Hi, we have a good lead from a rural network operator. They're putting small supply points into their 6 kV cable ring and want a kiosk transformer substation for each one: ring cable in and out from below, 25 kVA at 400/230 V, two outgoing feeders, metering, and street lighting that comes on at dusk. The ring carries 400 A at 50 Hz, with a 10 kA fault for 1 s and a 60 kV impulse level. It stands outdoors from -45 to +40 °C, and the vents need IP23. Figure on about 120 a year. It's a mid-priced product, so cost matters, but safety comes first.

It has to drop onto their existing foundation: 2100 x 2500 mm, four M12 anchors on 2066 x 2100. The ring cables are 62 mm across. They stock 292 mm high-voltage fuse links with 45 mm caps, so use those. It travels complete and gets lifted off the lorry in one go, so stay under 2.5 m wide, 3.0 m long, 2.8 m high and 2.2 tonnes. If the transformer fails, it must come out without taking the kiosk apart, and no liquid may reach the soil.

One person has to be able to work everything with the power off, with no more than 250 N on any handle. He must see with his own eyes that a circuit is broken, and the thing shouldn't let him earth a closed switch or open a high-voltage compartment that isn't earthed. Outer doors should swing at least 150 degrees so he isn't hemmed in. Remember we're a sheet-metal and switchgear works: no money for press tools or moulds at this volume, and welded frames never come out perfect, so leave the fitters some adjustment.

**Design reasoning**

**Three rooms on a fixed foundation**

The foundation fixes the plan at 2100 x 2500 mm. An aisle inside would keep the operator dry, but there is no room for it. The low-voltage (LV) room needs 385 mm, the transformer's drip tray 900 and the high-voltage (HV) room 880. With an 800 mm aisle that makes 2965. So he works from outside, and each side gets a pair of doors. Two partitions make an LV room at one end, the transformer room (1235 deep) in the middle and the HV room at the other end.

The HV room holds three bays side by side: ring in, transformer, ring out. For 60 kV impulse in air I want 90 mm to earth and 100 between phases. Poles at 160 mm leave about 104 between live parts. The contacts are lopsided, so I shift all three poles 8 mm, which leaves 90 to the steel cheeks on both sides. Add cranks and rods outside the cheeks, and a bay needs a pitch of 620. Three take 1860 of the 2100.

**Breaking 400 A where he can see it**

A sealed gas or vacuum switch would be smaller, but it hides the gap. I choose open blades in air behind a polycarbonate window. Each blade is two copper strips of 30 x 3, so 400 A / 180 mm² = 2.2 A/mm². The busbars are aluminium, 40 x 5, at 2.0 A/mm².

If the hand moved the blades directly, a hesitant operator would draw out the arc. A motor needs power that may be off. So the lever of each line switch compresses a spring, which throws the blades once it is past dead centre. The spring has a rate of 21.6 N/mm and is compressed 25 mm at rest and 52 at dead centre. That gives 540 N, 1120 N and ½ x 21.6 x (52² - 25²) = 22 J. The peak torque is about 29 N m, or 117 N at the knob, 250 mm out; I allow 125 N with friction. A polyurethane ring stops the crank.

The main blades part first. A copper-chromium knife then carries the current and leaves its own contact inside a narrow acrylic chute, whose walls give off gas to blow out the arc. The transformer's disconnector has neither spring nor chutes, because its lever is locked until the LV load is off.

**Making the wrong order impossible**

Two cams on neighbouring lever shafts bar earthing a closed switch and closing an earthed one. In the line bays the blades' own crank bars a second cam on the earthing shaft until the blades are open, so the lever's position alone is never trusted. A hook on the earthing shaft holds the bay door until the last few degrees of the earthing stroke. With the door open, a pawl drops and keeps the earth on. Trapped keys pass from the LV isolator to the disconnector, and from its earthing lever to the transformer gates.

Earthing a line bay leaves its upper contacts and the busbars live. Two glass-laminate plates, stored in an HV door, therefore slide through a slot into the open gap before anyone reaches in.

The earthing braids are 70 mm² copper. Starting at +40 °C and ending at 160 °C, they bear 136 x 70 = 9.5 kA for 1 s. That is short of 10, so they must be 95 mm², which bears 12.9. They end on bosses on steel bars or straps that are welded to the base, so no painted joint lies in the path.

**A transformer that breathes through its fins**

A cast-resin transformer needs moulds, so I take oil. A conservator would need its breather serviced, so the tank is sealed. The core section is about 53 cm² and the LV coil has 120 turns: 231 V / (4.44 x 50 x 120 x 0.00532) = 1.63 T. The HV coil has 1800 turns, with two taps of 2.5% each way.

Losses are 715 W. Plain tank walls give about 1.1 m², and at 10 W/m²K the oil would run some 64 K over the air, which is too hot. Twenty-six fins, 240 deep and 530 high, give 6.6 m², or about 18 K at 6 W/m²K. Folded from 1 mm sheet, they also flex as the oil swells. I estimate that they take 8% at under 0.1 bar, with a relief valve set at 0.3.

The 102 litres of oil stand over a welded tray of 1696 x 896 x 73 inside, which is 111 litres, or about 109 after the rails. The tank's skids clear the tray's rim, so the transformer slides out sideways once its links, cables and four bolts are off.

**Lifting it, and living with welded frames**

The roof unbolts, so it can't carry the lift. Each of the four eyes passes through the flat roof crown and is bolted to a 50 x 8 strap in S355 that runs down to a base channel. If two eyes take 1870 kg, each strap sees 9.2 kN. Over (50 - 10) x 8 = 320 mm² that is 29 MPa. The eye sits 10 mm off the strap's middle; if the strap took all of that bending, it would add about 215 MPa, still below 355. A lift wants a factor of 2, not 1.45, so the straps must be 12 thick, which puts the eye 12 mm off their middle: 19 + 115 = 134 MPa.

At 120 a year nearly all the sheet steel is laser-cut, and the housing's walls, roof and doors are 2 mm steel, folded, welded and then painted. Bends mostly have an inside radius of one thickness, and 3 mm on the longest panels, which need a wider die. The louvred doors are DC01, worked on the turret punch. Most steel switch parts are zinc plated, contacts silvered. Shafts are turned, and porcelain is turned from the plastic body before firing, so it needs no mould.

The frame's scatter is taken up at known places: 16 mm roof holes for M10, a 4 mm packing beside each bay front that is ground to suit, slotted links to the transformer, and door hasps welded on only when they meet their hooks.

I buy the fuses, breakers, meter, LV isolator, locks, hinges, glands, bushes and oil fittings.

**Order of building**

Weld the base, floors, tray, partitions, bay walls and corners, then paint. Build the switches on the bench, lower them into the bays, and add busbars, fronts and drives. Hang the core and coils under the lid, lower them into the tank, and slide the transformer in. Fit the finished LV board, then gates, roof and outer doors, with the wiring laid as each area is ready.

**Against the brief**

- Foundation, cables and fuses: met but for the width of the anchor holes. The base is 2100 x 2500 with these holes on 2066 x 2100, but at 13.5 mm they give an M12 only 0.75 mm each way, less than a welded base can be out. They must be 18 mm, under plate washers. There are M90 glands for the 62 mm cables and clips for the 292 mm fuses.
- Size: met, 2260 x 2660 over the roof and 2480 over the eyes, against 2500 x 3000 and 2800.
- Mass: 1750 kg by estimate, perhaps 1870 with every strap and drive counted. Under 2200 either way; to be weighed. The lift needs a proof test, which also sets the sling lengths: the middle of the four eyes lies about 250 mm from the kiosk's middle, toward the LV end.
- Supply: 25 kVA, two feeders, metering and dusk-switched lighting are all provided.
- 400 A, 10 kA and 60 kV: sized above, to be tested with the thicker braids. So is the line switch's ability to break its load.
- Handles: about 125 N on the line switches. The disconnector's lever pushes three pairs of sprung strips home by hand, the transformer's earthing lever will push three and three lighter ones, and those of the line bays will load a spring, so their 250 N is to be tested.
- Visible break: provided on the HV side, through the windows; missed on the LV side, where the isolator and breakers are enclosed and show only their handles. The isolator must become a fused switch with visible contacts and the same key lock, and each feeder needs a plain switch with visible contacts ahead of its breaker.
- Interlocks: provided by cams, hooks and keys; the sequence is to be tested on the first unit. The transformer is earthed through its fuses, so a blown or missing one leaves its phase without a direct earth. The same lever must work three lighter earthing blades below the fuses, which keep the 10 kA from them. Nothing forces the operator to put in the insulating plates, so until he does, an open bay still has live contacts above the gap. The bay doors must lock until they are in, and keep them in while open.
- Doors: met with one side open at a time, 180 degrees or more, because the hinge axes stand 7 mm outside the wall. Two leaves that meet at a corner would cross, so they can't both fold right back.
- Transformer removal: met, given a trolley or forks outside at rail height, 165 mm up, since the rails end about 230 mm inside the wall.
- Oil retention: met only on a level base, 102 litres, or about 105 when hot, against the tray's 109. The 4 litres to spare are under 3 mm of depth, so a slope of 4 mm in a metre would spill hot oil. The tray must be 1000 wide, which adds 12 litres.
- IP23: the louvres open 8 mm, too narrow for a finger; rain is to be tested.
- Temperature: to be tested. Nitrile seals stiffen near -45 °C, and from -45 °C cold to +40 °C at full load the oil warms by about 103 K and swells by 103 x 0.075% = 7.7%, nearly all of the fins' 8%. Air only 4 K warmer inside the kiosk uses up the rest, and the pressure then climbs toward the relief valve's setting. So the tank must be sealed at 20 °C: its fins then bulge 38 x 0.075% = 2.9% and draw in 65 x 0.075% = 4.9%. The seals need a grade rated for -45 °C, and so do the polyurethane rings. The breakers, meter and relays are specified without a cold limit; they must be types for that temperature, or get a heater.
- Tooling: met, no dedicated press tools or moulds; what remains is a louvre tool in the turret punch, steel-rule dies for gaskets, and simple mandrels, forms and jigs. Cost: not costed; parts and hours must be priced at 120 a year before release.

These weak spots must go. The earthing blades close at hand speed and can't make onto a live cable, so the far end must be proved dead first. Those of the line bays need a spring drive, tested by closing onto 10 kA and placed clear of the bay door, which the main drive turned over would block; the door's hook and the cams must then follow the blades, not the lever. If a spring breaks, the lever pulls the main blades out but leaves the arcing knives in their contacts, so the circuit stays closed; a slot in the drive's guard shows where the crank stands. Two springs must share the force, and either alone must still throw the knives clear; to be tested. The LV incomer has no fuses of its own, so a fault ahead of the feeder breakers is left to the 8 A HV fuses. The fused isolator will guard the busbars.

1. Draw these changes: the model that follows has none yet.
2. Release it only with them in, the seals and sealing temperature included, and with the tests named above passed.

design.py (build123d, millimetres) builds the pieces and their assembly, and ends with product, the parts list, where each made piece names the folder of its shop programs. Its other words: bodies: what moves as one, the first standing still; joins: how the copies of a body hold; joints: a tree, each at 0 in the pose drawn; stops: copies that meet at the end of a range; loops: pins that close a linkage; followers: pushed along until they touch; springs: their two ends; order: each copy with the way it comes from, and how far; show: about six seconds of the product at work; yearly: how many are made in a year; spec: the ratings, loads, sizes and flows of such a product; tools: tool points with their payload; harnesses: wires and cables with their ends, holds and runs, cut to length; fills: oil, gas, sand, potting or vacuum in a vessel, not drawn. Part 1 of 6:

FILE: design.py
"""Kiosk transformer substation, 25 kVA, 6/0.4 kV, feed-through, with cable entry from below."""
import math
from contextlib import contextmanager

from build123d import *

# The origin lies under the middle of the base. LV doors face -y, transformer doors -x and +x, HV doors +y.

# ---- Housing
WIDTH, LENGTH, HEIGHT = 2100, 2500, 2400
SHEET, CORNER_GAP = 2, 0.3  # bends have an inside radius of one thickness, unless one is given
LONG_BEND = 3  # inside radius of the longest panels, which are folded over a wider die
CHANNEL_H, CHANNEL_W, CHANNEL_T, CHANNEL_HOLE = 80, 40, 6, 23  # rolled channel 80 x 40 with one wall thickness
FLOOR_T, ANCHOR_SPAN = 3, 2100
FLOOR_Z = CHANNEL_H + FLOOR_T
OPENING_W, OPENING_TOP, WALL_TOP, SIDE_TOP = 1700, 2150, 2215, 2227
REBATE, LIP, HEADER_FLANGE, SILL_H = 30, 25, 45, 28
CROWN_W, ROOF_PITCH, OVERHANG, ROOF_LIP, ROOF_LAP, CROWN_BEND = 840, 15, 80, 25, 40, 10
SENSOR_AT, SENSOR_D = (250, 2100), 20  # daylight sensor on the far side: from the LV gable, and over the ground
ANGLE_W, ANGLE_T, TIE_L, TIE_HOLE, RAFTER_L = 40, 3, 1800, 24, 2000
EYE_X, EYE_W, EYE_T, EYE_HOLE, EYE_BOLT_ZS = 250, 80, 12, 36, (2250, 2295)
PURLIN_X = EYE_X + EYE_W / 2
STRAP_W, STRAP_T, STRAP_END, STRAP_PLAY, EARTH_BAR_W = 50, 8, 25, 6, 30  # lifting straps and earth bars
RAFTER_BACK, VENT_W, VENT_H, VENT_PITCH, VENTS = 8, 10, 90, 20, 64
LV_WALL_Y, HV_WALL_Y, PANEL_DEEP, LV_PANEL_W = -865, 370, 40, 678
BAY = 620  # pitch of the three HV bays
BAY_W = BAY - SHEET
GABLE_BOLTS, ROOF_HOLE = (-BAY, BAY), 16  # wide holes take up the scatter of two weldments
PANEL_H, PANEL_Z = WALL_TOP - FLOOR_Z, (WALL_TOP + FLOOR_Z) / 2
FLOOR_SEAMS = (-LENGTH / 2, LV_WALL_Y + PANEL_DEEP / 2, HV_WALL_Y - PANEL_DEEP / 2, LENGTH / 2)
TRAY_L, TRAY_W, TRAY_H, RAIL_L, RAIL_GAUGE = 1700, 900, 75, 1660, 400
BOSS_D, BOSS_H = 30, 20
CLEAR = {4: 4.5, 5: 5.5, 6: 6.6, 8: 9, 10: 11, 12: 13.5}  # ISO 273 medium
GLAND_PLAY, PILOT = 0.3, 3.2  # over an IEC 62444 gland thread; hole for a 4.2 tapping screw

# ---- Doors
DOOR_GAP, LEAF_BOTTOM, LEAF_DEEP = 4, 90, 26
LEAF_W, LEAF_H = (OPENING_W - 3 * DOOR_GAP) / 2, OPENING_TOP - DOOR_GAP - LEAF_BOTTOM
LEAF_X, LEAF_Z = (LEAF_W + DOOR_GAP) / 2, LEAF_BOTTOM + LEAF_H / 2
HINGE_D, HINGE_L, HINGE_PIN, HINGE_LIFT, HINGE_RING = 16, 80, 9, 29, 1.5
HINGE_SPAN, HINGE_OUT, FLAP_T = 1330, 7, 3
LOCK_X, LOCK_Z, LOCK_D, LOCK_FLATS, LOCK_CAM = 60, 1140, 22, 20, 45
LUG_ZS, LUG_L, LUG_H, LUG_T, LUG_FOOT = (590, 1710), 50, 32, 3, 28
SIGN_SIDE, SIGN_Z, SIGN_T = 200, 1445, 0.8
RATING_W, RATING_H, RATING_Z = 165, 80, 1355
STIFFENER_SPAN, STIFFENER_L, STIFFENER_W, MEETING_W = 1200, 780, 40, 28
SHOOT_X, SHOOT_L, SHOOT_THROW, SHOOT_PAD = -70, 100, 24, 29
SEAL_W, SEAL_T = 20, 6
LOUVRE_L, LOUVRE_W, LOUVRE_H, LOUVRE_PITCH, LOUVRE_ROWS, LOUVRE_X, LOUVRE_FIRST = 300, 20, 10, 32, 9, 160, 680
INNER_DEEP = 30  # bay doors and gates
GATE_W, GATE_H, GATE_Y, GATE_Z, GATE_LAP, POST_H = 1170, 1700, -205, 1020, 15, 1800
KEEPER_GAP = 4  # over a shut inner door, so that it can't be lifted off its pins
BAY_DOOR_W, BAY_DOOR_H, BAY_DOOR_Z, INNER_HINGE_INSET = 500, 1000, 650, 200

# ---- HV switchgear: x from the middle of a bay, y from the HV partition
POLE, POLE_SHIFT = 160, 8  # 6 kV in air: 100 between phases, 90 to earth
POLES = tuple(POLE_SHIFT + k * POLE for k in (-1, 0, 1))
POST_INSULATOR_H, INSERT_D, INSERT_H, INSERT_WAIST, INSERT_COLLAR = 120, 23, 22, 19, 8
POST_FOOT_D, POST_RADII, POST_RIB_PITCH, POST_RIB_R = 64, (25, 38), 30, 6
POST_KEY_W, POST_KEY_L, POST_KEY_H, POST_KEY_PLAY, CONTACT_HEEL = 14, 18, 2.5, 0.1, 18
FRAME_T, FRAME_DEEP, FRAME_RIM, FRAME_FOOT, FRAME_BOLT_X = 3, 40, 50, 40, EYE_X
SWITCH_Z, SWITCH_SPAN = 1620, 280
PIVOT_Y, PIVOT_Z = 195, SWITCH_Z - SWITCH_SPAN / 2
CONTACT_Y, CONTACT_T, TONGUE_X, TERMINAL = FRAME_DEEP + POST_INSULATOR_H, 5, -25, 85
BLADE_W, BLADE_T, BLADE_L, BLADE_LINK, BLADE_PRESS = 30, 3, 305, 110, 250
TONGUE_FRONT, TONGUE_UNDER, HINGE_FRONT = 10, 12, 17
LEAD_IN, TONGUE_EDGE, STRIP_EDGE, KNIFE_EDGE, LEAD_IN_L = 20, 1, 1.5, 0.6, 50  # angle of the lead-ins, and what they leave of each edge
KNIFE_W, KNIFE_TOE, KNIFE_JOGGLE, KNIFE_TIP = 20, 34, (309, 323), 358  # these and the chute's sizes count from the blade's pivot
HORN_SPINE, HORN_END, HORN_ZS = (-24, -13), 80, (365, 380)
ARCING_YS, ARCING_Z, WING_L, WING_H, WING_ANGLE = (22, 62), 344, 5, 10, 25
ARCING_SET, CLIP_SET, STAR_SET = 1.3, 7, 3  # degrees by which these springs are bent further than they sit
CHUTE_IN, CHUTE_SLIT, CHUTE_OUT, CHUTE_BACK, CHUTE_ANGLE, CHUTE_T = 328, 363, 398, -21, 25, 8
FUNNEL_DEEP, FUNNEL_ANGLE = 5.3, 30
CHUTE_POCKET, CHUTE_CUTTER, CHUTE_SCREWS = 5.5, 6, [(y, sum(HORN_ZS) / 2) for y in (-6, 72)]
CHEEK_X, CHEEK_T, CHEEK_BOLTS = 278, 5, ((18, -150), (18, 150))
SHAFT_D, JOURNAL_D, JOURNAL_PLAY, SHAFT_FLATS, SHAFT_THREAD, BUSH_D, BUSH_FLANGE = 25, 20, 0.08, 16, 19, 23, 1.5
MAIN_SHAFT, EARTH_SHAFT = (60, 1600), (400, 1430)
LUG_SEAT_XS, LUG_SEAT_R, LUG_BOLT_X = (220, 273), 8.5, 260  # the flat on a switch shaft that takes its earthing lug
ARM_R, ARM_HOLE, ARM_T, LINK_T, EARTH_REACH, EARTH_BLADE_W, EARTH_ARM_W = 70, 42, 5, 4, 180, 25, 40
FRONT_Y, FRONT_FLANGE, FRONT_BOLT_ZS, FRONT_HOLE, PACKING_T = 550, 30, (200, 1190, 1880), 12, 4
ROD_NOTCHES = {1: (277, 1410, 1550), -1: (288, 1330, 1530)}  # on each side: inner edge, bottom and top
WINDOW_W, WINDOW_H, WINDOW_Z, WINDOW_T = 370, 200, 1720, 4
# Two insulating plates, hooked together, slide down through a slot in the front into the gap of the open switch.
PLATE_W, PLATE_L, PLATE_T, PLATE_SLOPE, PLATE_PLAY, DOVETAIL_X, DOVETAIL_W, DOVETAIL_H = 592, 290, 4, 22, 2.5, 220, 40, 15
SLOT_Z, SLOT_H, SLOT_LIP_H, GUIDE_RAIL_Y, GUIDE_LIP_Y, GUIDE_LIP_W = 1853, 7, 25, 520, 345, 25
HOLDER_DEEP, HOLDER_H, HOLDER_UP = 16, 60, 200
DRIVE_Y, DRIVE_SPACING = 620, 100
MAIN_DRIVE, EARTH_DRIVE = (DRIVE_Y, 1410), (DRIVE_Y, 1410 - DRIVE_SPACING)
THROW, MAIN_CRANK_ANGLE = 90, 115
CRANK_X, CRANK_R, CRANK_T, PIN_PLAY, SLEEVE_D = CHEEK_X + CHEEK_T + 1, 70, 8, 0.5, 12
PIN_HEAD, PIN_HEAD_H, LINK_SHANK, CRANK_SHANK, RIVET_SINK, RIVET_HOLE = 18, 3, 8, 10, 1.5, 8.2
ROD_PIN_L, E_CLIP_D, E_CLIP_GROOVE, E_CLIP_T, E_CLIP_OUT, E_CLIP_MOUTH = 20, 9, 1.15, 1.1, 18.5, 7.6  # DIN 6799
QUADRANT_X, QUADRANT_R, QUADRANT_FOOT, QUADRANT_BOLTS = 200, 100, 50, ((30, 70), (30, -140))
LEVER_L, LEVER_W, LEVER_T, LEVER_GAP, INDEX_R, KEY_R = 250, 30, 10, 3, 80, 45
STOP_R, STOP_D, STOP_H, STOP_SEAT, INDEX_HOLE = 80, 12, 14, 10, 6.2
CAM_R, CAM_PLAY, CRANK_CAM_PLAY, CAM_STAGGER, CAM_XS, PAWL_X = 62, 1, 3, 2, {"line 1": 100, "fuse": 100, "line 2": -70}, -12.5  # toward each door's lock
DOG_ANGLE, DOG_HUB_R, DOG_W, HOOK_IN, HOOK_OUT, RATCHET_R, RATCHET_ANGLE = -22, 23, 18, 80, 96, 35, 68
HASP_X, HASP_T, HASP_TAB_YS, HASP_TAB_Z, HASP_FOOT = -29.5, 5, (50, 64), -40, 180  # from the cams and the earthing lever's shaft
PAWL_NOSE, PAWL_TAIL, PAWL_DIP, PAWL_SWING, COLLAR_T, DOOR_NOTCH_W = 155, (555, 575), 12, 8.3, 5, 28
# Spring drive of a line switch. The yoke swings about its dead centre, and takes the crank along from there; the lever can push it 22.5 degrees further.
TOGGLE_ANGLE, TOGGLE_STROKE, TOGGLE_IDLE = 75, 120, 7.5
TOGGLE_R, TOGGLE_ANCHOR, TOGGLE_PIN, TOGGLE_DISC_R, TOGGLE_SLOT_DEEP = 45, 190, 16, 64, 7.5
SNAP_ANGLE, SNAP_THROW, SNAP_R, SHORT_CRANK_ANGLE, SHORT_CRANK_R, SNAP_HUB_D = 156, 60, 95, 108, 60, 30
BRACKET_X, YOKE_W, YOKE_EAR, YOKE_BACK, OVERRUN = 273, 66, 18, 36, 8
BLOCK_W, BLOCK_UNDER, BLOCK_OVER, PIN_GROOVE_D = 32, 14, 26, 13
GUIDE_D, GUIDE_HOLE, GUIDE_L, GUIDE_NECK, GUIDE_POINT, TOMMY_D = 20, 20.25, 175, 9.4, 8, 6
SPRING_D, SPRING_WIRE, SPRING_COILS, SPRING_FREE = 32, 5, 15, 155
BUFFER_D, BUFFER_T, BUFFER_R, BUFFER_BORE, BUFFER_HEAD, STRIKER_L, STRIKER_W, STRIKER_FLANK = 70, 20, 113, 20, 23, 122, 28, 26
GUARD_XS, GUARD_Y, GUARD_ZS, GUARD_FOOT, GUARD_HOOK, GUARD_HOOK_W, SIGHT_W, SIGHT_ZS = (211, 306), 130, (-178, 245), 30, 7, 70, 8, (-65, 95)
BAR_W, BAR_T, BAR_END, BAR_EDGE, BAR_BEND = 40, 5, 20, 1.5, 15
BAR_Y = CONTACT_Y + CONTACT_T
BUS_YS, BUS_Z, BUS_POST_X, BEAM_W, BEAM_BOLT_YS, BEAM_BOLT_DOWN = (120, 280, 438), 2050, 20, 45, (200, 360), 28
BEAM_Z = BUS_Z - POST_INSULATOR_H
FUSE_L, FUSE_D, CAP_D, CAP_L = 292, 55, 45, 33  # IEC 60282-1 type I
FUSE_Z, FUSE_SPAN, CLIP_T, CLIP_AXIS = 915, FUSE_L + CAP_L, 0.8, 38
FUSE_Y, CLIP_W = BAR_Y + BAR_T + CLIP_AXIS, 28
WALL_BUSHING_Z, WALL_TAIL, WALL_RIB_RADII, WALL_RIB_PITCH, WALL_RIB_R = 590, 130, (20, 39), 22, 4
BAY_EARTH, BRAID_EARTH, NEUTRAL_EARTH = (-EYE_X, 300), (EYE_X, 1250), (EYE_X, 660)
NETWORK_CABLE_D, CLEAT_Z, CLEAT_UP, CLEAT_SPAN, CLEAT_W, CABLE_RAIL_T = 62, 450, 22, 100, 30, 4  # for a 6 kV cable 3 x 185
HV_GLAND = 90

# ---- Transformer: z from the top of the tank floor
TANK_Y = -310
TANK_L, TANK_W, TANK_H, TANK_FLOOR = 620, 280, 620, 4
TANK_Z = FLOOR_Z + SHEET + 2 * CHANNEL_H + TANK_FLOOR
FIN_T, FIN_GAP, FIN_DEEP, FIN_PITCH, FIN_RIM, SIDE_FINS, END_WALL_T = 1, 7, 240, 45, 45, 13, 3
RIM_W, RIM_T, GASKET_T, GASKET_OUT, GASKET_STOP_OUT, GASKET_STOP_R, LID_T, LID_PITCH, SKID_L = 45, 8, 4, 33, 37, 12, 6, 120, 560
LID_Z = TANK_H + RIM_T + GASKET_T
LID_BOLTS = ([((k - 2.5) * LID_PITCH, s * (TANK_W / 2 + 22)) for k in range(6) for s in (-1, 1)]
             + [(s * (TANK_L / 2 + 22), k * LID_PITCH / 2) for k in (-1, 1) for s in (-1, 1)])
DRAIN_Z, DRAIN_L, DRAIN_D, DRAIN_WALL, DRAIN_THREAD, DRAIN_HOLE, TANK_EARTH_X = 22, 80, 21.3, 3.2, 14, 15, -240
G_HALF, G_PITCH = 20.955, 1.814  # ISO 228
LIMB, YOKE_SPAN, CORE_Z = 190, 360, 235
PACKETS = ((80, 44), (65, 64), (40, 82))  # strip width, and the stack up to that strip
COIL_H, END_COLLAR, END_RING_T, PHASE_BARRIER_T, OIL_WAY_W, OIL_WAYS = 240, 20, 20, 3, 12, [22.5 + 45 * k for k in range(4)]
HZ, HV_VOLTS, LV_VOLTS, HV_AMPS, LV_AMPS = 50, 6000, 400, 2.4, 36.1
LV_TURNS, LV_STRIP, HV_TURNS, TAP_TURNS, HV_WIRE, LAMINATION = 120, (6.3, 2.24), 1800, 45, 1.12, 0.3
CORE_TUBE_D, LV_COIL_D, BARRIER_D, HV_COIL_D, COIL_OUT_D = 93, 98, 126, 142, 178  # bores, and the outside
CLAMP_L, CLAMP_STUD_X, LINER_T = 540, 250, 1
CLAMP_Y = PACKETS[-1][1] / 2 + LINER_T
TIE_RODS = [(sx * LIMB / 2, sy * (CLAMP_Y + CHANNEL_HOLE)) for sx in (-1, 1) for sy in (-1, 1)]
CLAMP_TOP, CLAMP_TAPS = CORE_Z + (YOKE_SPAN + CHANNEL_H) / 2, (200, 250)
TAP_LEAD_XS, TAP_LEAD_Y, TAP_LEAD_D, HV_LEAD_Y, HV_LEAD_D, LEAD_CLEAT_T = (280, 258, 236), 118, 6.5, 112, 3.5, 10
HANGER_D, HANGER_H, HANGER_THREAD = 22, 50, 26
CORE_HANGER_W, CORE_HANGER_T, FLOOR_PIN_X, FLOOR_PIN_D, FLOOR_PIN_H, FLOOR_PIN_POINT, FLOOR_PIN_HOLE = 50, 5, 160, 16, 45, 18, 17
HV_HOLE, HV_CIRCLE = 74, 123  # EN 50180, 12 kV 250 A
HV_TOP, HV_TAIL, HV_COLLAR, HV_GASKET, CUSHION_T, RING_T = 160, 110, 21, 3, 1.7, 6
HV_RADII, HV_SHED_ZS, HV_NECK_L = (24, 30, 47, 55), (52, 90, 128), 30  # radii of tail, core, sheds and collar
SHED_UNDER, SHED_OVER, SHED_RIM, SHED_ROOT, PORCELAIN_EDGE = 15, 40, 4, 3, 2
LV_HOLE, LV_TOP, LV_TAIL = 28, 57, 30  # EN 50386, 1 kV 250 A
LV_RADII, LV_SHED_ZS, LV_SPIGOT, LV_FOOT_D = (23, 32), (16, 40), 18, 50
STEM_D, STEM_BORE, STEM_LEAD_IN, STEM_SEAL, STEM_OUT = 12, 14, 1.2, 2, 46
STEM_CAP, STEM_CAP_D, STEM_CAP_R, STEM_CAP_FLATS = 8, 42, 5, 24
HV_BUSHINGS = [(k * POLE, 60) for k in (-1, 0, 1)]
LV_BUSHINGS = [(k * 45, -95) for k in (-3, -1, 1, 3)]
LID_SOCKETS, POCKET_AT, LID_LUGS = ((-275, 0), (-275, 85)), (-205, -60), ((280, 85), (-280, -85))
SOCKET_D, SOCKET_H, SOCKET_THREAD, FINE_PITCH = 42, 30, 30, 1.5
POCKET_D, POCKET_HEAD_D, POCKET_HEAD_H, POCKET_BORE, POCKET_DEEP = 20, 24, 15, 11, 54
TAP_AT, TAP_STEP, TAP_R, TAP_INDEX_R, TAP_HANGERS = (240, -40), 24, 36, 42, ((0, -80), (0, 80))
TAP_BORE, TAP_FLATS, STAR_FLATS, TAP_GROOVE_D, TAP_GROOVE_W, TICK_RS = 16, 12, 7.5, 12.8, 2.8, (58, 66)
TAP_BOARD_T, TAP_STAR_T, TAP_BOSS_D, TAP_BOSS_H, DIAL_T, TAP_HANDLE_W, TAP_COLLAR_D, TAP_END_PLAY = 6, 0.8, 32, 20, 5, 28, 22, 0.1
TAP_STUD_D, TAP_STUD_H, TAP_STUD_L, TAP_STUD_R, TAP_STUD_SEAT = 9, 6, 16, 1.5, 5
TAP_SPIGOT_D, STAR_ARM_W, STAR_KNEES, STAR_DROP = 24, 12, (16, 26), 3

# ---- LV board: x and y from its middle as seen from the LV doors, z from its face
BOARD_W, BOARD_H, BOARD_T, BOARD_Z, BOARD_DEEP, BOARD_FOOT, BOARD_BOLT_SPAN = 1316, 1000, 3, 1300, 40, 40, 900
LV_BAR_W, LV_BUS_YS, LV_BUS_END, STANDOFF_H = 30, (-90, -30, 30), 140, 50
ISOLATOR_AT, ISOLATOR_POLE, ISOLATOR_PAD, ISOLATOR_FRONT, CT_YS = (-400, 320), 50, 75, (70, 90), (165, 105, 165)
LV_POLES = tuple(ISOLATOR_AT[0] + k * ISOLATOR_POLE for k in (-1, 0, 1))
FEEDERS, FEEDER_POLE, DEVICE_FOOT = ((-200, -270), (-50, -270)), 25, 8
LV_TAPS = [x for x, _ in FEEDERS]
BUS_FUSE_X, BUS_FUSE_W, BUS_FUSE_L, BUS_FUSE_UNDER, BUS_FUSE_BARB, BUS_FUSE_PITCH = 70, 27, 180, 10, 0.5, 8
PEN_Y, PEN_ENDS, PEN_TAPS = -440, (-600, LV_BUS_END), (-560, *LV_TAPS, 20, 60, 100)
DIN_AT, DIN_L, DIN_H, DIN_FLOOR, MODULE, END_STOP_W = (290, 260), 600, 7.5, 5.5, 17.8, 9.5  # IEC 60715 TH 35, DIN 43880
DUCT_W, DUCT_H, DUCT_L, DUCT_T, DUCTS = 40, 60, 800, 1.5, ((210, 120), (210, 400))
COVER_W, COVER_H, COVER_DEEP, COVER_WINDOW, COVER_FOOT = 620, 232, 56, 46, 24
VOLTMETER_AT, BRACKET_W, BRACKET_DEEP, VOLTMETER_CUTOUT = (490, -20), 120, 80, 68  # IEC 61554, 72 x 72
SHROUD_H, SHROUD_T, SHROUD_FOOT, SHROUD_SLOT = 112, 2, 20, 11.5  # no opening takes a finger, IP2X
BUS_SHROUD, ISOLATOR_SHROUD = ((-170, -30), 690, 230), ((-400, 266), 230, 360)  # middle, width, height
METERING_Y = 240
LAMP_AT, LAMP_SCREWS, LIGHTING_BLOCK_AT, BLOCK_SCREWS = (210, 475), 300, (400, -300), 76
TIE_BAR_X = -500
ENTRY_GLANDS = [(TIE_BAR_X + 25 * k, 1900) for k in (-3, -1, 1, 3)]
LV_FLOOR_GLANDS = [(x, -960) for x, _ in (*FEEDERS, LIGHTING_BLOCK_AT)]
HV_FLOOR_GLANDS = [(s * BAY + POLE_SHIFT, HV_WALL_Y + BAR_Y) for s in (-1, 1)]

# ---- Wiring
LUG_PALM, TIE_BAR_ZS, TIE_BAR_W, TIE_BAR_DEEP, BRAID_TIE, BRAID_L = 1, (1150, 1550), 220, 60, (130, 1415), 480
SHAFT_BOND_TIE, SHAFT_BOND_L = (228, 1490), 150
BOND_D, BOND_L, BOND_DROP, BOND_BOW, BOND_INSET = 5, 340, 260, 85, 60
NEUTRAL_TIES, DROP_TIES, DUCT_PITCH = ((-560, 400), (-560, 50), (-560, -300)), ((250, 20), (250, -180)), 20

# ---- Standard fasteners
PITCH = {4: 0.7, 5: 0.8, 6: 1, 8: 1.25, 10: 1.5, 12: 1.75}
FLANGE_HEAD = {8: (13, 8.1, 18), 10: (15, 9.2, 22.3), 12: (16, 11.5, 26.6)}  # DIN 6921: flats, height, flange
FLANGE_NUT = {8: (13, 8, 17.9), 10: (15, 10, 21.8), 12: (18, 12, 26)}  # DIN 6923
HEXAGON_HEAD = {6: (10, 4), 8: (13, 5.3), 10: (16, 6.4)}  # ISO 4017
PLAIN_NUT = {12: (18, 10.8)}  # ISO 4032
CONICAL = {6: (14, 1.5), 8: (18, 2), 10: (23, 2.5), 12: (29, 3)}  # DIN 6796, pressed flat

# ---- Materials and finishes
BREAK, RELIEF_W = 0.5, 2  # chamfer of turned edges; groove at the end of a thread
STEEL, STRONG_STEEL, COPPER, ALUMINIUM = "mild steel S235", "structural steel S355", "copper ETP", "aluminium 1350"
BEIGE, DOOR_GREY, TANK_GREY, ZINC, GLAZE = "#cfcabd paint", "#c2cfd9 paint", "#8d9698 paint", "zinc steel", "#5b2c1a paint"


# ======================================================================== sketches and places
CUT = Mode.SUBTRACT
X, Y, Z = Vector(1, 0, 0), Vector(0, 1, 0), Vector(0, 0, 1)
PIECES = {}


def made(name, material, finish, **more):
    """Enters the piece that the function below builds."""
    def enter(function):
        PIECES[name] = {"folder": function.__name__[5:], "material": material, "finish": finish, **more}
        return function
    return enter


def bought(name, what, material=None, finish=None, grams=None, **more):
    PIECES[name] = {"bought": what, **({"material": material, "finish": finish, "grams": grams} if material else {}), **more}
    return lambda function: function


def thread(d, start, end, male=False, pitch=None):
    """A thread between two points, or two heights on the z axis."""
    a, b = (list(p) if isinstance(p, tuple) else [0, 0, p] for p in (start, end))
    return {"male": male, "d": d, "pitch": pitch or PITCH[d], "from": a, "to": b}


def tapped(d, places, top, bottom=0):
    """Threads through a plate."""
    return [thread(d, (*p, top), (*p, bottom)) for p in places]


def polar(radius, degrees, about=(0, 0)):
    return about[0] + radius * math.cos(math.radians(degrees)), about[1] + radius * math.sin(math.radians(degrees))


def corners(dx, dy, about=(0, 0)):
    return [(about[0] + sx * dx / 2, about[1] + sy * dy / 2) for sx in (-1, 1) for sy in (-1, 1)]


def outline(points):
    """A face through (x, y) or (x, y, corner radius)."""
    if sum(a[0] * b[1] - a[1] * b[0] for a, b in zip(points, [*points[1:], points[0]])) < 0:
        points = points[::-1]
    spots, turns, edges = [Vector(p[0], p[1]) for p in points], [], []
    for k, (point, here) in enumerate(zip(points, spots)):
        radius = point[2] if len(point) > 2 else 0
        back, on = (spots[k - 1] - here).normalized(), (spots[(k + 1) % len(spots)] - here).normalized()
        half = math.radians(back.get_angle(on)) / 2
        reach = radius / math.tan(half)
        turns.append((here + back * reach, here + (back + on).normalized() * (radius / math.sin(half) - radius), here + on * reach) if radius else (here,))
    for turn, following in zip(turns, [*turns[1:], turns[0]]):
        if len(turn) == 3:
            edges.append(Edge.make_three_point_arc(*turn))
        if (following[0] - turn[-1]).length > 1e-6:
            edges.append(Edge.make_line(turn[-1], following[0]))
    return Face(Wire(edges))


def rect(x0, y0, x1, y1, radius=0):
    return outline([(x0, y0, radius), (x1, y0, radius), (x1, y1, radius), (x0, y1, radius)])


def oblong(w, h, radius=0, about=(0, 0)):
    return rect(about[0] - w / 2, about[1] - h / 2, about[0] + w / 2, about[1] + h / 2, radius)


def discs(d, places=((0, 0),)):
    return Sketch([Face(Wire.make_circle(d / 2, Plane((x, y, 0)))) for x, y in places])


def pair(span, about=(0, 0)):
    return [(about[0] + s * span / 2, about[1]) for s in (-1, 1)]


def arc_slot(radius, wide, start, end):
    """A slot about the origin, between the two angles at which its round ends have their centres."""
    sides = [[polar(radius + s * wide / 2, degrees) for degrees in (start, (start + end) / 2, end)[::s]] for s in (1, -1)]
    caps = [[polar(wide / 2, degrees + turn + k * 90, polar(radius, degrees)) for k in range(3)] for degrees, turn in ((end, 0), (start, 180))]
    return Face(Wire([Edge.make_three_point_arc(*arc) for arc in (sides[0], caps[0], sides[1], caps[1])]))


def tie_slots(places):
    """Two slots for a cable tie at each place."""
    return Sketch([oblong(4, 10, 1, p) for spot in places for p in pair(12, spot)])


def hexagon(flats):
    return outline([polar(flats / math.sqrt(3), 60 * k) for k in range(6)])


def double_flat(d, flats, about=(0, 0)):
    return Pos(*about) * (discs(d) & oblong(d + 2, flats))


def folded(points, t=SHEET):
    """The section of a sheet whose middle runs through (x, y) or (x, y, inside radius)."""
    spots, radii = [Vector(p[0], p[1]) for p in points], [p[2] if len(p) > 2 else t for p in points]
    ways = [(b - a).normalized() for a, b in zip(spots, spots[1:])]
    left, right = [], []
    for here, r, before, after in zip(spots, radii, [ways[0], *ways], [*ways, ways[-1]]):
        aside, turn = Z.cross(before + after) * (t / 2 / (1 + before.dot(after))), before.cross(after).Z
        for edge, side in ((left, 1), (right, -1)):
            edge.append(((here + aside * side).X, (here + aside * side).Y, 0 if abs(turn) < 1e-9 else r if turn * side > 0 else r + t))
    return outline(right + left[::-1])


def trough(w, deep, t=SHEET, radius=None):
    """A folded U with its back on y = 0."""
    x, y = (w - t) / 2, math.copysign(t / 2, deep)
    return folded([(-x, deep), (-x, y, radius or t), (x, y, radius or t), (x, deep)], t)


def hat(w, deep, foot, t=SHEET):
    """A folded hat with its feet on y = 0."""
    x = (w - t) / 2
    return folded([(-w / 2 - foot, t / 2), (-x, t / 2), (-x, deep - t / 2), (x, deep - t / 2), (x, t / 2), (w / 2 + foot, t / 2)], t)


def channel():
    """The rolled channel, its back on x = 0."""
    h, w, t = CHANNEL_H / 2, CHANNEL_W, CHANNEL_T
    return outline([(0, -h), (w, -h), (w, t - h), (t, t - h), (t, h - t), (w, h - t), (w, h), (0, h)])


def angle_iron(w=ANGLE_W, t=ANGLE_T):
    return outline([(0, 0), (w, 0), (w, t), (t, t), (t, w), (0, w)])


def pan(w, h, deep, radius=SHEET):
    """Feature: a sheet on z = 0 with four flanges folded up, which meet edge to edge for a corner weld."""
    for plane, span, length in ((Plane.XZ, w, h), (Plane.YZ, h, w)):
        extrude(plane * trough(span, deep, radius=radius), length / 2 - SHEET - radius, both=True)
        for s in (-1, 1):
            extrude(plane * rect(s * span / 2, SHEET + radius, s * (span / 2 - SHEET), deep), length / 2 - SHEET - CORNER_GAP, both=True)


def turned(profile, mode=Mode.ADD):
    """Feature: (radius, z) points revolved about z."""
    revolve(Plane.XZ * outline(profile), Axis.Z, mode=mode)


def layer(sketch, z0, z1, mode=Mode.ADD):
    """Feature: a sketch extruded from one height to another."""
    extrude(Pos(0, 0, z0) * sketch, z1 - z0, dir=Z, mode=mode)


def pierce(sketch, plane=Plane.XY, reach=3000):
    """Feature: a cut square to the plane, to both sides of it."""
    extrude(plane * sketch, reach, both=True, mode=CUT)


def lead_ins(bevels):
    """Feature: ground bevels (start, end, z, side). The metal lies left of each edge, and grows from z to that side."""
    for start, end, z, side in bevels:
        run = Vector(*end) - Vector(*start)
        plane = Plane((*start, z), Z.cross(run), run)
        extrude(plane * outline([polar(-1, side * LEAD_IN), polar(8, side * LEAD_IN), (-1, side * 3)]), run.length, dir=run, mode=CUT)


def ring(outer, bore, high):
    with BuildPart() as part:
        with BuildSketch():
            Circle(outer / 2)
            Circle(bore / 2, mode=CUT)
        extrude(amount=high)
    return part.part


def sleeve(outer, bore, high, edge=BREAK):
    """A turned ring with its upper edge broken."""
    with BuildPart() as part:
        turned([(bore / 2, 0), (outer / 2, 0), (outer / 2, high - edge), (outer / 2 - edge, high), (bore / 2, high)])
    return part.part


def blind_thread(d, mouth, depth):
    """Feature: a tapped hole on the z axis, from the mouth down (or up, if the depth is negative), with the drill's overrun."""
    core, down = (d - PITCH[d]) / 2, math.copysign(1, depth)
    floor = mouth - depth - down * 2 * PITCH[d]
    turned([(0, mouth), (d / 2, mouth), (d / 2, mouth - depth), (core, mouth - depth), (core, floor), (0, floor - down * 0.6 * core)], CUT)


def bent_bar(section, points, radius, plane=Plane.XY):
    """Feature: a bar along the points of a plane; the section's x stands square to that plane."""
    with BuildLine(plane) as path:
        FilletPolyline(*points, radius=radius)
    start, second = (plane.from_local_coords(p) for p in points[:2])
    sweep(Plane(start, plane.z_dir, second - start) * section, path.wire())


def at(x, y, z, up=Z, along=None):
    """A place whose own z points up and whose own x points along."""
    return Location(Plane((x, y, z), x_dir=along or (Y if abs(up.X) > 0.9 else X), z_dir=up))


def across(x, spot, degrees=0):
    """The place of a plate that is drawn in (y, z), lies from x onward and is turned about x."""
    return at(x, *spot, X, Vector(0, *polar(1, degrees)))


FLIP = Rot(180, 0, 0)


# ======================================================================== base and walls
SIN, COS, TAN = (f(math.radians(ROOF_PITCH)) for f in (math.sin, math.cos, math.tan))
KINK = math.tan(math.radians(ROOF_PITCH / 2)) * SHEET
SLOPE_X, SLOPE_Z = CROWN_W / 2 - KINK, HEIGHT - SHEET
LIP_X = OPENING_W / 2 - LIP - 0.5
HV_STUDS = [polar(HV_CIRCLE / 2, 45 + 90 * k) for k in range(4)]


@made("Side channel", STEEL, BEIGE)
def make_side_channel():
    with BuildPart() as part:
        extrude(Plane.YZ * channel(), LENGTH / 2, both=True)
        layer(discs(CLEAR[12], pair(ANCHOR_SPAN, (0, CHANNEL_HOLE))), -CHANNEL_H, 0, CUT)  # for the foundation's M12 anchors
    return part.part


@made("Cross channel", STEEL, BEIGE)
def make_cross_channel():
    with BuildPart() as part:
        extrude(Plane.YZ * channel(), WIDTH / 2 - CHANNEL_W, both=True)
    return part.part


def strap_ways(places, deep=STRAP_T + 2 * STRAP_PLAY):
    """Openings for straps or earth bars, with room to weld them."""
    return Sketch([oblong(STRAP_W + 2 * STRAP_PLAY, deep, about=p) for p in places])


def floor_plate(room, gland=0, places=(), straps=()):
    with BuildPart() as part:
        extrude(rect(-WIDTH / 2, 0, WIDTH / 2, FLOOR_SEAMS[room + 1] - FLOOR_SEAMS[room]), FLOOR_T)
        if gland:
            pierce(discs(gland + GLAND_PLAY, [(x, y - FLOOR_SEAMS[room]) for x, y in places]))  # cable entries
            pierce(strap_ways([(x, y - FLOOR_SEAMS[room]) for x, y in straps]))
    return part.part


@made("LV floor", STEEL, BEIGE)
def make_lv_floor():
    return floor_plate(0, 40, LV_FLOOR_GLANDS, pair(2 * EYE_X, (0, LV_WALL_Y + SHEET + STRAP_T / 2)))


@made("Transformer floor", STEEL, BEIGE)
def make_transformer_floor():
    return floor_plate(1)


@made("HV floor", STEEL, BEIGE)
def make_hv_floor():
    return floor_plate(2, HV_GLAND, HV_FLOOR_GLANDS, [p for k in (-1, 0, 1) for p in pair(2 * EYE_X, (k * BAY, HV_WALL_Y - SHEET - STRAP_T / 2))])


@made("Oil tray", STEEL, BEIGE)
def make_oil_tray():
    with BuildPart() as part:
        pan(TRAY_L, TRAY_W, TRAY_H)  # corners welded tight; takes all the oil
    return part.part


def bolted_channel(length):
    with BuildPart() as part:
        extrude(Plane.YZ * channel(), length / 2, both=True)
        layer(discs(CLEAR[12], [(s * RAIL_GAUGE / 2, CHANNEL_HOLE) for s in (-1, 1)]), 0, CHANNEL_H, CUT)
    return part.part


@made("Transformer rail", STEEL, BEIGE)
def make_transformer_rail():
    return bolted_channel(RAIL_L)


@made("Earth boss", "stainless steel 304", "stainless steel", threads=[thread(10, BOSS_H, 0)])
def make_earth_boss():
    return sleeve(BOSS_D, 10, BOSS_H)  # its face stays bare


def corner_panel(sensor=False):
    m, lip = SHEET / 2, REBATE + SHEET / 2
    x, y = (WIDTH - OPENING_W) / 2, (LENGTH - OPENING_W) / 2
    with BuildPart() as part:
        extrude(folded([(x + LIP, lip), (x - m, lip), (x - m, m), (m, m), (m, y - m), (lip, y - m), (lip, y + LIP)]), (OPENING_TOP - FLOOR_Z) / 2, both=True)
        if sensor:  # this panel stands on its head
            pierce(discs(SENSOR_D + GLAND_PLAY, [(SENSOR_AT[0], (OPENING_TOP + FLOOR_Z) / 2 - SENSOR_AT[1])]), Plane.YZ)
    return part.part


@made("Corner panel", STEEL, BEIGE)
def make_corner_panel():
    return corner_panel()


@made("Sensor corner panel", STEEL, BEIGE)
def make_sensor_corner_panel():
    return corner_panel(sensor=True)


@made("Corner gusset", STEEL, BEIGE)
def make_corner_gusset():
    with BuildPart() as part:  # the headers lie on it
        extrude(outline([(SHEET, SHEET, SHEET), (115, SHEET), (115, REBATE), (REBATE, 250), (SHEET, 250)]), FLOOR_T / 2, both=True)
    return part.part


def header(length, high, r=SHEET, cut_back=0):
    m, lip = SHEET / 2, REBATE + SHEET / 2
    with BuildPart() as part:
        extrude(Plane.YZ * folded([(HEADER_FLANGE, high - m), (m, high - m, r), (m, m, r), (lip, m, r), (lip, -LIP)]), length / 2, both=True)
        for s in (-1, 1):
            layer(rect(s * LIP_X, REBATE - r, s * length, 2 * REBATE), -LIP, SHEET, CUT)  # the lip ends at the jambs
            if cut_back:  # only the face runs on past the gable header
                for z0, z1 in ((0, SHEET + r), (high - SHEET - r, high)):
                    layer(rect(s * (length / 2 - cut_back), 0, s * length, 2 * REBATE), z0, z1, CUT)
        if not cut_back:
            layer(discs(CLEAR[10], [(x, TIE_HOLE) for x in GABLE_BOLTS]), high / 2, high, CUT)
    return part.part


@made("Gable header", STEEL, BEIGE)
def make_gable_header():
    return header(WIDTH - 2 * SHEET, WALL_TOP - OPENING_TOP)


@made("Side header", STEEL, BEIGE)
def make_side_header():
    return header(LENGTH, SIDE_TOP - OPENING_TOP, LONG_BEND, HEADER_FLANGE + 1)


@made("Sill", STEEL, BEIGE)
def make_sill():
    with BuildPart() as part:
        extrude(Plane.YZ * folded([(LIP, SHEET / 2), (SHEET / 2, SHEET / 2), (SHEET / 2, SILL_H)]), LIP_X, both=True)
    return part.part


def partition_panel(w, notched, *holes):
    """notched: the ends, top 1 or bottom -1, where straps pass."""
    with BuildPart() as part:
        pan(w, PANEL_H, PANEL_DEEP, LONG_BEND)
        for end in notched:
            pierce(strap_ways(pair(2 * EYE_X, (0, end * PANEL_H / 2)), 2 * (SHEET + LONG_BEND)))
        for d, places in holes:
            pierce(discs(d, [(x, z - PANEL_Z) for x, z in places]))
    return part.part


def frame_bolts(span, z=0):
    return corners(2 * FRAME_BOLT_X, span + 2 * FRAME_RIM + FRAME_FOOT + 2 * FRAME_T, (0, z))


BOARD_HOLES, BOSS_HOLE = (CLEAR[8], [(0, BOARD_Z + s * BOARD_BOLT_SPAN / 2) for s in (-1, 1)]), BOSS_D + 0.4
SWITCH_BOLT_ZS, FUSE_BOLT_ZS = (sorted({z for _, z in frame_bolts(*frame)}) for frame in ((SWITCH_SPAN, SWITCH_Z), (FUSE_SPAN, FUSE_Z)))


@made("LV partition left", STEEL, BEIGE)
def make_lv_partition_left():
    return partition_panel(LV_PANEL_W, (), BOARD_HOLES, (20 + GLAND_PLAY, [(-x - LV_PANEL_W, z) for x, z in ENTRY_GLANDS]))


@made("LV partition right", STEEL, BEIGE)
def make_lv_partition_right():
    return partition_panel(LV_PANEL_W, (), BOARD_HOLES)


@made("LV partition middle", STEEL, BEIGE)
def make_lv_partition_middle():
    return partition_panel(LV_PANEL_W, (-1, 1), (BOSS_HOLE, [(-NEUTRAL_EARTH[0], NEUTRAL_EARTH[1])]))


@made("Line bay panel", STEEL, BEIGE)
def make_line_bay_panel():
    return partition_panel(BAY_W, (-1,), (CLEAR[10], frame_bolts(SWITCH_SPAN, SWITCH_Z)), (BOSS_HOLE, [BAY_EARTH, BRAID_EARTH]))


@made("Fuse bay panel", STEEL, BEIGE)
def make_fuse_bay_panel():
    return partition_panel(BAY_W, (-1, 1), (CLEAR[10], frame_bolts(SWITCH_SPAN, SWITCH_Z) + frame_bolts(FUSE_SPAN, FUSE_Z)), (BOSS_HOLE, [BRAID_EARTH]),
                           (HV_HOLE, [(x, WALL_BUSHING_Z) for x in POLES]), (CLEAR[10], [(x + u, WALL_BUSHING_Z + v) for x in POLES for u, v in HV_STUDS]))


def upright_flat(wide, heights):
    """Stands on a base channel, stitch-welded to a partition, and is tapped at these heights"""
    with BuildPart() as part:
        extrude(rect(CHANNEL_H, -wide / 2, max(heights) + STRAP_END, wide / 2), STRAP_T)
        pierce(discs(10, [(z, 0) for z in heights]))
    return part.part


def flat_threads(heights):
    return tapped(10, [(z, 0) for z in heights], STRAP_T)


HV_STRAP_ZS = [*FUSE_BOLT_ZS, *SWITCH_BOLT_ZS, *EYE_BOLT_ZS]


@made("LV lifting strap", STRONG_STEEL, BEIGE, threads=flat_threads(EYE_BOLT_ZS))
def make_lv_lifting_strap():
    return upright_flat(STRAP_W, EYE_BOLT_ZS)


@made("HV lifting strap", STRONG_STEEL, BEIGE, threads=flat_threads(HV_STRAP_ZS))
def make_hv_lifting_strap():
    return upright_flat(STRAP_W, HV_STRAP_ZS)  # also the earth bar of the middle bay


@made("Earth bar", STEEL, BEIGE, threads=flat_threads(SWITCH_BOLT_ZS))
def make_earth_bar():
    return upright_flat(EARTH_BAR_W, SWITCH_BOLT_ZS)


WALL_TAPS = [(x + u, v) for x in POLES for u, v in HV_STUDS]


@made("Bushing plate", STEEL, BEIGE, threads=tapped(10, WALL_TAPS, RING_T))
def make_bushing_plate():
    with BuildPart() as part:
        extrude(oblong(3 * POLE - 30, 125, 10, (POLE_SHIFT, 0)), RING_T)
        pierce(discs(HV_HOLE, [(x, 0) for x in POLES]))
        pierce(discs(10, WALL_TAPS))
    return part.part


FRONT_BOLTS = [(FRONT_Y + 17, z) for z in FRONT_BOLT_ZS]


@made("Bay divider", STEEL, BEIGE)
def make_bay_divider():
    edge, top, ear = FRONT_Y + FRONT_FLANGE, BEAM_Z - 5 - FLOOR_Z, DRIVE_Y + GUARD_Y + 5
    low, high = (MAIN_DRIVE[1] - FLOOR_Z + z + math.copysign(5, z) for z in GUARD_ZS)
    with BuildPart() as part:  # ends under the busbars; its ear closes the side of a drive's guard
        extrude(outline([(-PANEL_DEEP, 0), (edge, 0), (edge, low, 5), (ear, low, 15), (ear, high, 15), (edge, high, 5), (edge, top), (-PANEL_DEEP, top)]), SHEET)
        pierce(discs(CLEAR[8], [(y, z - FLOOR_Z) for y, z in FRONT_BOLTS + [(y, BEAM_Z - BEAM_BOLT_DOWN) for y in BEAM_BOLT_YS]]))
    return part.part


@made("Bay side wall", STEEL, BEIGE)
def make_bay_side_wall():
    end, notch = LENGTH / 2 - SHEET - HV_WALL_Y, OPENING_TOP - FLOOR_Z - 1
    top, front, back = round(SLOPE_Z - (1.5 * BAY - SLOPE_X) * TAN) - 6 - FLOOR_Z, FRONT_RAFTER_Y - 5, RAFTER_BACK + 5
    with BuildPart() as part:  # between the rafters it goes up to the roof
        extrude(outline([(-PANEL_DEEP, 0), (end, 0), (end, notch), (end - HEADER_FLANGE, notch), (end - HEADER_FLANGE, PANEL_H),
                         (front, PANEL_H), (front, top), (back, top), (back, PANEL_H), (-PANEL_DEEP, PANEL_H)]), SHEET)
        pierce(discs(CLEAR[8], [(y, z - FLOOR_Z) for y, z in FRONT_BOLTS]))
    return part.part


CLEAT_TAPS = pair(CLEAT_SPAN, (-POLE_SHIFT, CLEAT_UP))


@made("Cable rail", STEEL, BEIGE, threads=[thread(8, (x, CABLE_RAIL_T, z), (x, 0, z)) for x, z in CLEAT_TAPS])
def make_cable_rail():
    with BuildPart() as part:
        extrude(Plane.YZ * angle_iron(t=CABLE_RAIL_T), BAY_W / 2, both=True)
        pierce(discs(8, CLEAT_TAPS), Plane.XZ)
    return part.part


@made("Cable cleat", STEEL, ZINC)
def make_cable_cleat():
    m, r, end = SHEET / 2, (NETWORK_CABLE_D + SHEET) / 2, CLEAT_SPAN / 2 + 12
    side = [(end, m), (r, m), (r, NETWORK_CABLE_D / 2 + r * math.tan(math.pi / 8))]
    with BuildPart() as part:  # its vee presses a network cable onto the rail
        extrude(folded([*side, (0, NETWORK_CABLE_D / 2 + r * math.sqrt(2)), *[(-x, y) for x, y in side[::-1]]]), CLEAT_W / 2, both=True)
        pierce(discs(CLEAR[8], pair(CLEAT_SPAN)), Plane.XZ)
    return part.part


@made("Cable tie bar", STEEL, BEIGE)
def make_cable_tie_bar():
    with BuildPart() as part:
        extrude(hat(TIE_BAR_W, TIE_BAR_DEEP, 30), 12.5, both=True)
        pierce(tie_slots([(x - TIE_BAR_X, 0) for x, _ in ENTRY_GLANDS]), Plane.XZ)
    return part.part


@made("Gate post", STEEL, BEIGE)
def make_gate_post():
    reach = GATE_Y - GATE_W / 2 + GATE_LAP - LV_WALL_Y - SHEET
    with BuildPart() as part:
        extrude(folded([(ANGLE_W, SHEET / 2), (0, SHEET / 2), (0, reach + 2 * SHEET), (INNER_DEEP, reach + 2 * SHEET)]), POST_H / 2, both=True)
        pierce(rect(-SHEET, reach, INNER_DEEP, 2 * reach), reach=GATE_H / 2 + KEEPER_GAP)  # the tab left over the shut gate keeps it on its pins
    return part.part


# ======================================================================== roof
EYE_OUT, FRONT_RAFTER_Y = SHEET + STRAP_T + EYE_T, FRONT_Y - 10


@made("Roof crown", STEEL, BEIGE)
def make_roof_crown():
    x, m, half = CROWN_W / 2 - KINK / 2, -SHEET / 2, LENGTH / 2 + OVERHANG
    lap, flat = polar(ROOF_LAP, -ROOF_PITCH, (x, m)), CROWN_W / 2 - SHEET
    mitre = [(flat, SHEET), (flat, -2 * SHEET), (flat - ROOF_LIP * TAN, -2 * SHEET - ROOF_LIP)]  # against the lips of the slopes
    with BuildPart() as part:
        extrude(Plane.YZ * trough(2 * half, -ROOF_LIP), CROWN_W, both=True)
        extrude(Plane.XZ * outline([*mitre, *[(-u, v) for u, v in mitre[::-1]]]), LENGTH, both=True, mode=Mode.INTERSECT)
        for turn in (0, 180):
            extrude(Rot(0, 0, turn) * (Plane.XZ * folded([(0, m), (x, m, CROWN_BEND), lap])), half - 2 * SHEET, both=True)
        for y in (LV_WALL_Y + EYE_OUT - EYE_T / 2, HV_WALL_Y - EYE_OUT + EYE_T / 2):
            for s in (-1, 1):
                pierce(oblong(EYE_W + 0.4, EYE_T + 0.4, about=(s * EYE_X, y + 0.2)))  # seal-welded round the eyes
    return part.part


@made("Roof slope", STEEL, BEIGE)
def make_roof_slope():
    m, half = -SHEET / 2, LENGTH / 2 + OVERHANG
    run = (WIDTH / 2 + OVERHANG + m - SLOPE_X - m * SIN) / COS
    with BuildPart() as part:
        extrude(Plane.XZ * folded([(0.5, m), (run, m, LONG_BEND), polar(ROOF_LIP + m, ROOF_PITCH - 90, (run, m))]), half - 2 * SHEET, both=True)
        extrude(Plane.YZ.offset(0.5) * trough(2 * half, -ROOF_LIP), run - LONG_BEND - 1)
    return part.part


def truss(length):
    knee, high = SLOPE_X - SHEET / SIN, SLOPE_Z - WALL_TOP
    end = high - (length / 2 - knee) * TAN
    return outline([(-length / 2, 0), (length / 2, 0), (length / 2, end), (knee, high), (-knee, high), (-length / 2, end)])


@made("Gable", STEEL, BEIGE)
def make_gable():
    with BuildPart() as part:
        extrude(truss(WIDTH - 2 * SHEET), SHEET)
    return part.part


def rafter(vented=False):
    """Closes the room over a partition, or over the bay fronts, and stands there on its folded foot"""
    high, m = SLOPE_Z - WALL_TOP, SHEET / 2
    with BuildPart() as part:
        extrude(Plane.YZ * folded([(high, m), (m, m, LONG_BEND), (m, ANGLE_W)]), RAFTER_L / 2, both=True)
        extrude(truss(RAFTER_L), ANGLE_W, mode=Mode.INTERSECT)
        pierce(strap_ways(pair(2 * EYE_X), 2 * (SHEET + LONG_BEND)))
        for s in (-1, 1):
            pierce(rect(s * PURLIN_X, high - ANGLE_T - 0.5, s * (PURLIN_X + ANGLE_W + 0.5), high) + rect(s * PURLIN_X, high - ANGLE_W - 0.5, s * (PURLIN_X + ANGLE_T + 0.5), high))
        if vented:  # switching and arc gas leaves by the transformer room, away from the operator
            pierce(Sketch([oblong(VENT_W, VENT_H, about=((k - (VENTS - 1) / 2) * VENT_PITCH, VENT_H / 2 + 20)) for k in range(VENTS)]))
    return part.part

@made("Rafter", STEEL, BEIGE)
def make_rafter():
    return rafter()


@made("Vented rafter", STEEL, BEIGE)
def make_vented_rafter():
    return rafter(vented=True)


@made("Roof tie", STEEL, BEIGE)
def make_roof_tie():
    with BuildPart() as part:
        extrude(Plane.YZ * angle_iron(), TIE_L / 2, both=True)
        pierce(discs(ROOF_HOLE, [(x, TIE_HOLE - SHEET) for x in GABLE_BOLTS]))
    return part.part


@made("Purlin", STEEL, BEIGE)
def make_purlin():
    with BuildPart() as part:
        extrude(Plane.YZ * angle_iron(), LENGTH / 2 - SHEET, both=True)
    return part.part


@made("Lifting eye", STRONG_STEEL, BEIGE)
def make_lifting_eye():
    r, foot = EYE_W / 2, EYE_BOLT_ZS[0] - STRAP_END - HEIGHT
    with BuildPart() as part:  # bolted to a strap that goes down to the base; hidden from the ground by the eaves
        extrude(outline([(-r, foot, 5), (r, foot, 5), (r, EYE_W, r), (-r, EYE_W, r)]), EYE_T)
        pierce(discs(EYE_HOLE, [(0, r)]) + [oblong(20, 12, 6, (0, z - HEIGHT)) for z in EYE_BOLT_ZS])
    return part.part


# ======================================================================== doors
LOUVRES = [p for k in range(LOUVRE_ROWS) for p in corners(2 * LOUVRE_X, 2 * (LOUVRE_FIRST + k * LOUVRE_PITCH))]


def lock_hole(x, y):
    return double_flat(LOCK_D + 0.5, LOCK_FLATS + 0.2, (x, y))


def louvre_hood(drop):
    """The room under a louvre's outer face, or under its inner face when dropped by the sheet's thickness; it opens toward -y."""
    l, w, h = LOUVRE_L / 2 - drop, LOUVRE_W / 2, LOUVRE_H - drop
    with BuildPart() as hood:
        extrude(Plane.YZ * outline([(-w, 0), (-w + LOUVRE_W * h / LOUVRE_H, 0), (-w, -h)]), l, both=True)
        extrude(Plane.XZ * outline([(-l, 0), (l, 0), (l - h, -h), (h - l, -h)]), w, both=True, mode=Mode.INTERSECT)
    return hood.part


def leaf(lock=False, louvres=False):
    """Seen from inside; the outer face lies on z = 0."""
    hood = louvre_hood(0) if louvres else None
    with BuildPart() as part:
        pan(LEAF_W, LEAF_H, LEAF_DEEP)
        if lock:
            pierce(lock_hole(LEAF_X - LOCK_X, LOCK_Z - LEAF_Z))
        if louvres:  # air in below, out above, on the far side
            with Locations(*LOUVRES):
                add(hood)
            with Locations(*[(x, y, SHEET) for x, y in LOUVRES]):
                add(hood, mode=CUT)
    return part.part


@made("Left leaf", STEEL, DOOR_GREY)
def make_left_leaf():
    return leaf()


@made("Right leaf", STEEL, DOOR_GREY)
def make_right_leaf():
    return leaf(lock=True)


@made("Left louvred leaf", "steel DC01", DOOR_GREY)
def make_left_louvred_leaf():
    return leaf(louvres=True)


@made("Right louvred leaf", "steel DC01", DOOR_GREY)
def make_right_louvred_leaf():
    return leaf(lock=True, louvres=True)


@made("Leaf stiffener", STEEL, DOOR_GREY)
def make_leaf_stiffener():
    with BuildPart() as part:
        extrude(Plane.YZ * hat(STIFFENER_W, 20, 15), STIFFENER_L / 2, both=True)
    return part.part


@made("Meeting strip", STEEL, DOOR_GREY)
def make_meeting_strip():
    x, y = -DOOR_GAP / 2 - 1.5 * SHEET, REBATE + SHEET / 2
    with BuildPart() as part:  # the right leaf shuts on it
        extrude(folded([(x, 8), (x, y), (MEETING_W, y)]), LEAF_Z - FLOOR_Z - SILL_H - 3, both=True)
    return part.part


@made("Shoot bolt pad", STEEL, DOOR_GREY)
def make_shoot_bolt_pad():
    with BuildPart() as part:
        extrude(Plane.YZ * hat(50, SHOOT_PAD, 13), SHOOT_L / 2, both=True)
    return part.part


@made("Padlock lug", STEEL, DOOR_GREY)
def make_padlock_lug():
    r = LUG_H / 2
    with BuildPart() as part:
        extrude(Plane.XZ * folded([(LUG_L, 0), (LUG_T / 2, 0), (LUG_T / 2, LUG_FOOT)], LUG_T), r, both=True)
        layer(outline([(0, -r), (LUG_L, -r, r), (LUG_L, r, r), (0, r)]), -LUG_T, LUG_FOOT, Mode.INTERSECT)
        pierce(discs(14, [(LUG_L - r, 0)]))
    return part.part


SEAL_X, SEAL_Z = OPENING_W / 2 - SHEET - SEAL_W / 2, LEAF_H / 2 + SHEET - SEAL_W / 2


@made("Upright seal", "foam", "black rubber")
def make_upright_seal():
    with BuildPart() as part:  # closed-cell EPDM, pressed in by a third
        extrude(oblong(2 * SEAL_Z - SEAL_W, SEAL_W), SEAL_T)
    return part.part


@made("Cross seal", "foam", "black rubber")
def make_cross_seal():
    with BuildPart() as part:
        extrude(oblong(2 * SEAL_X + SEAL_W, SEAL_W), SEAL_T)
    return part.part
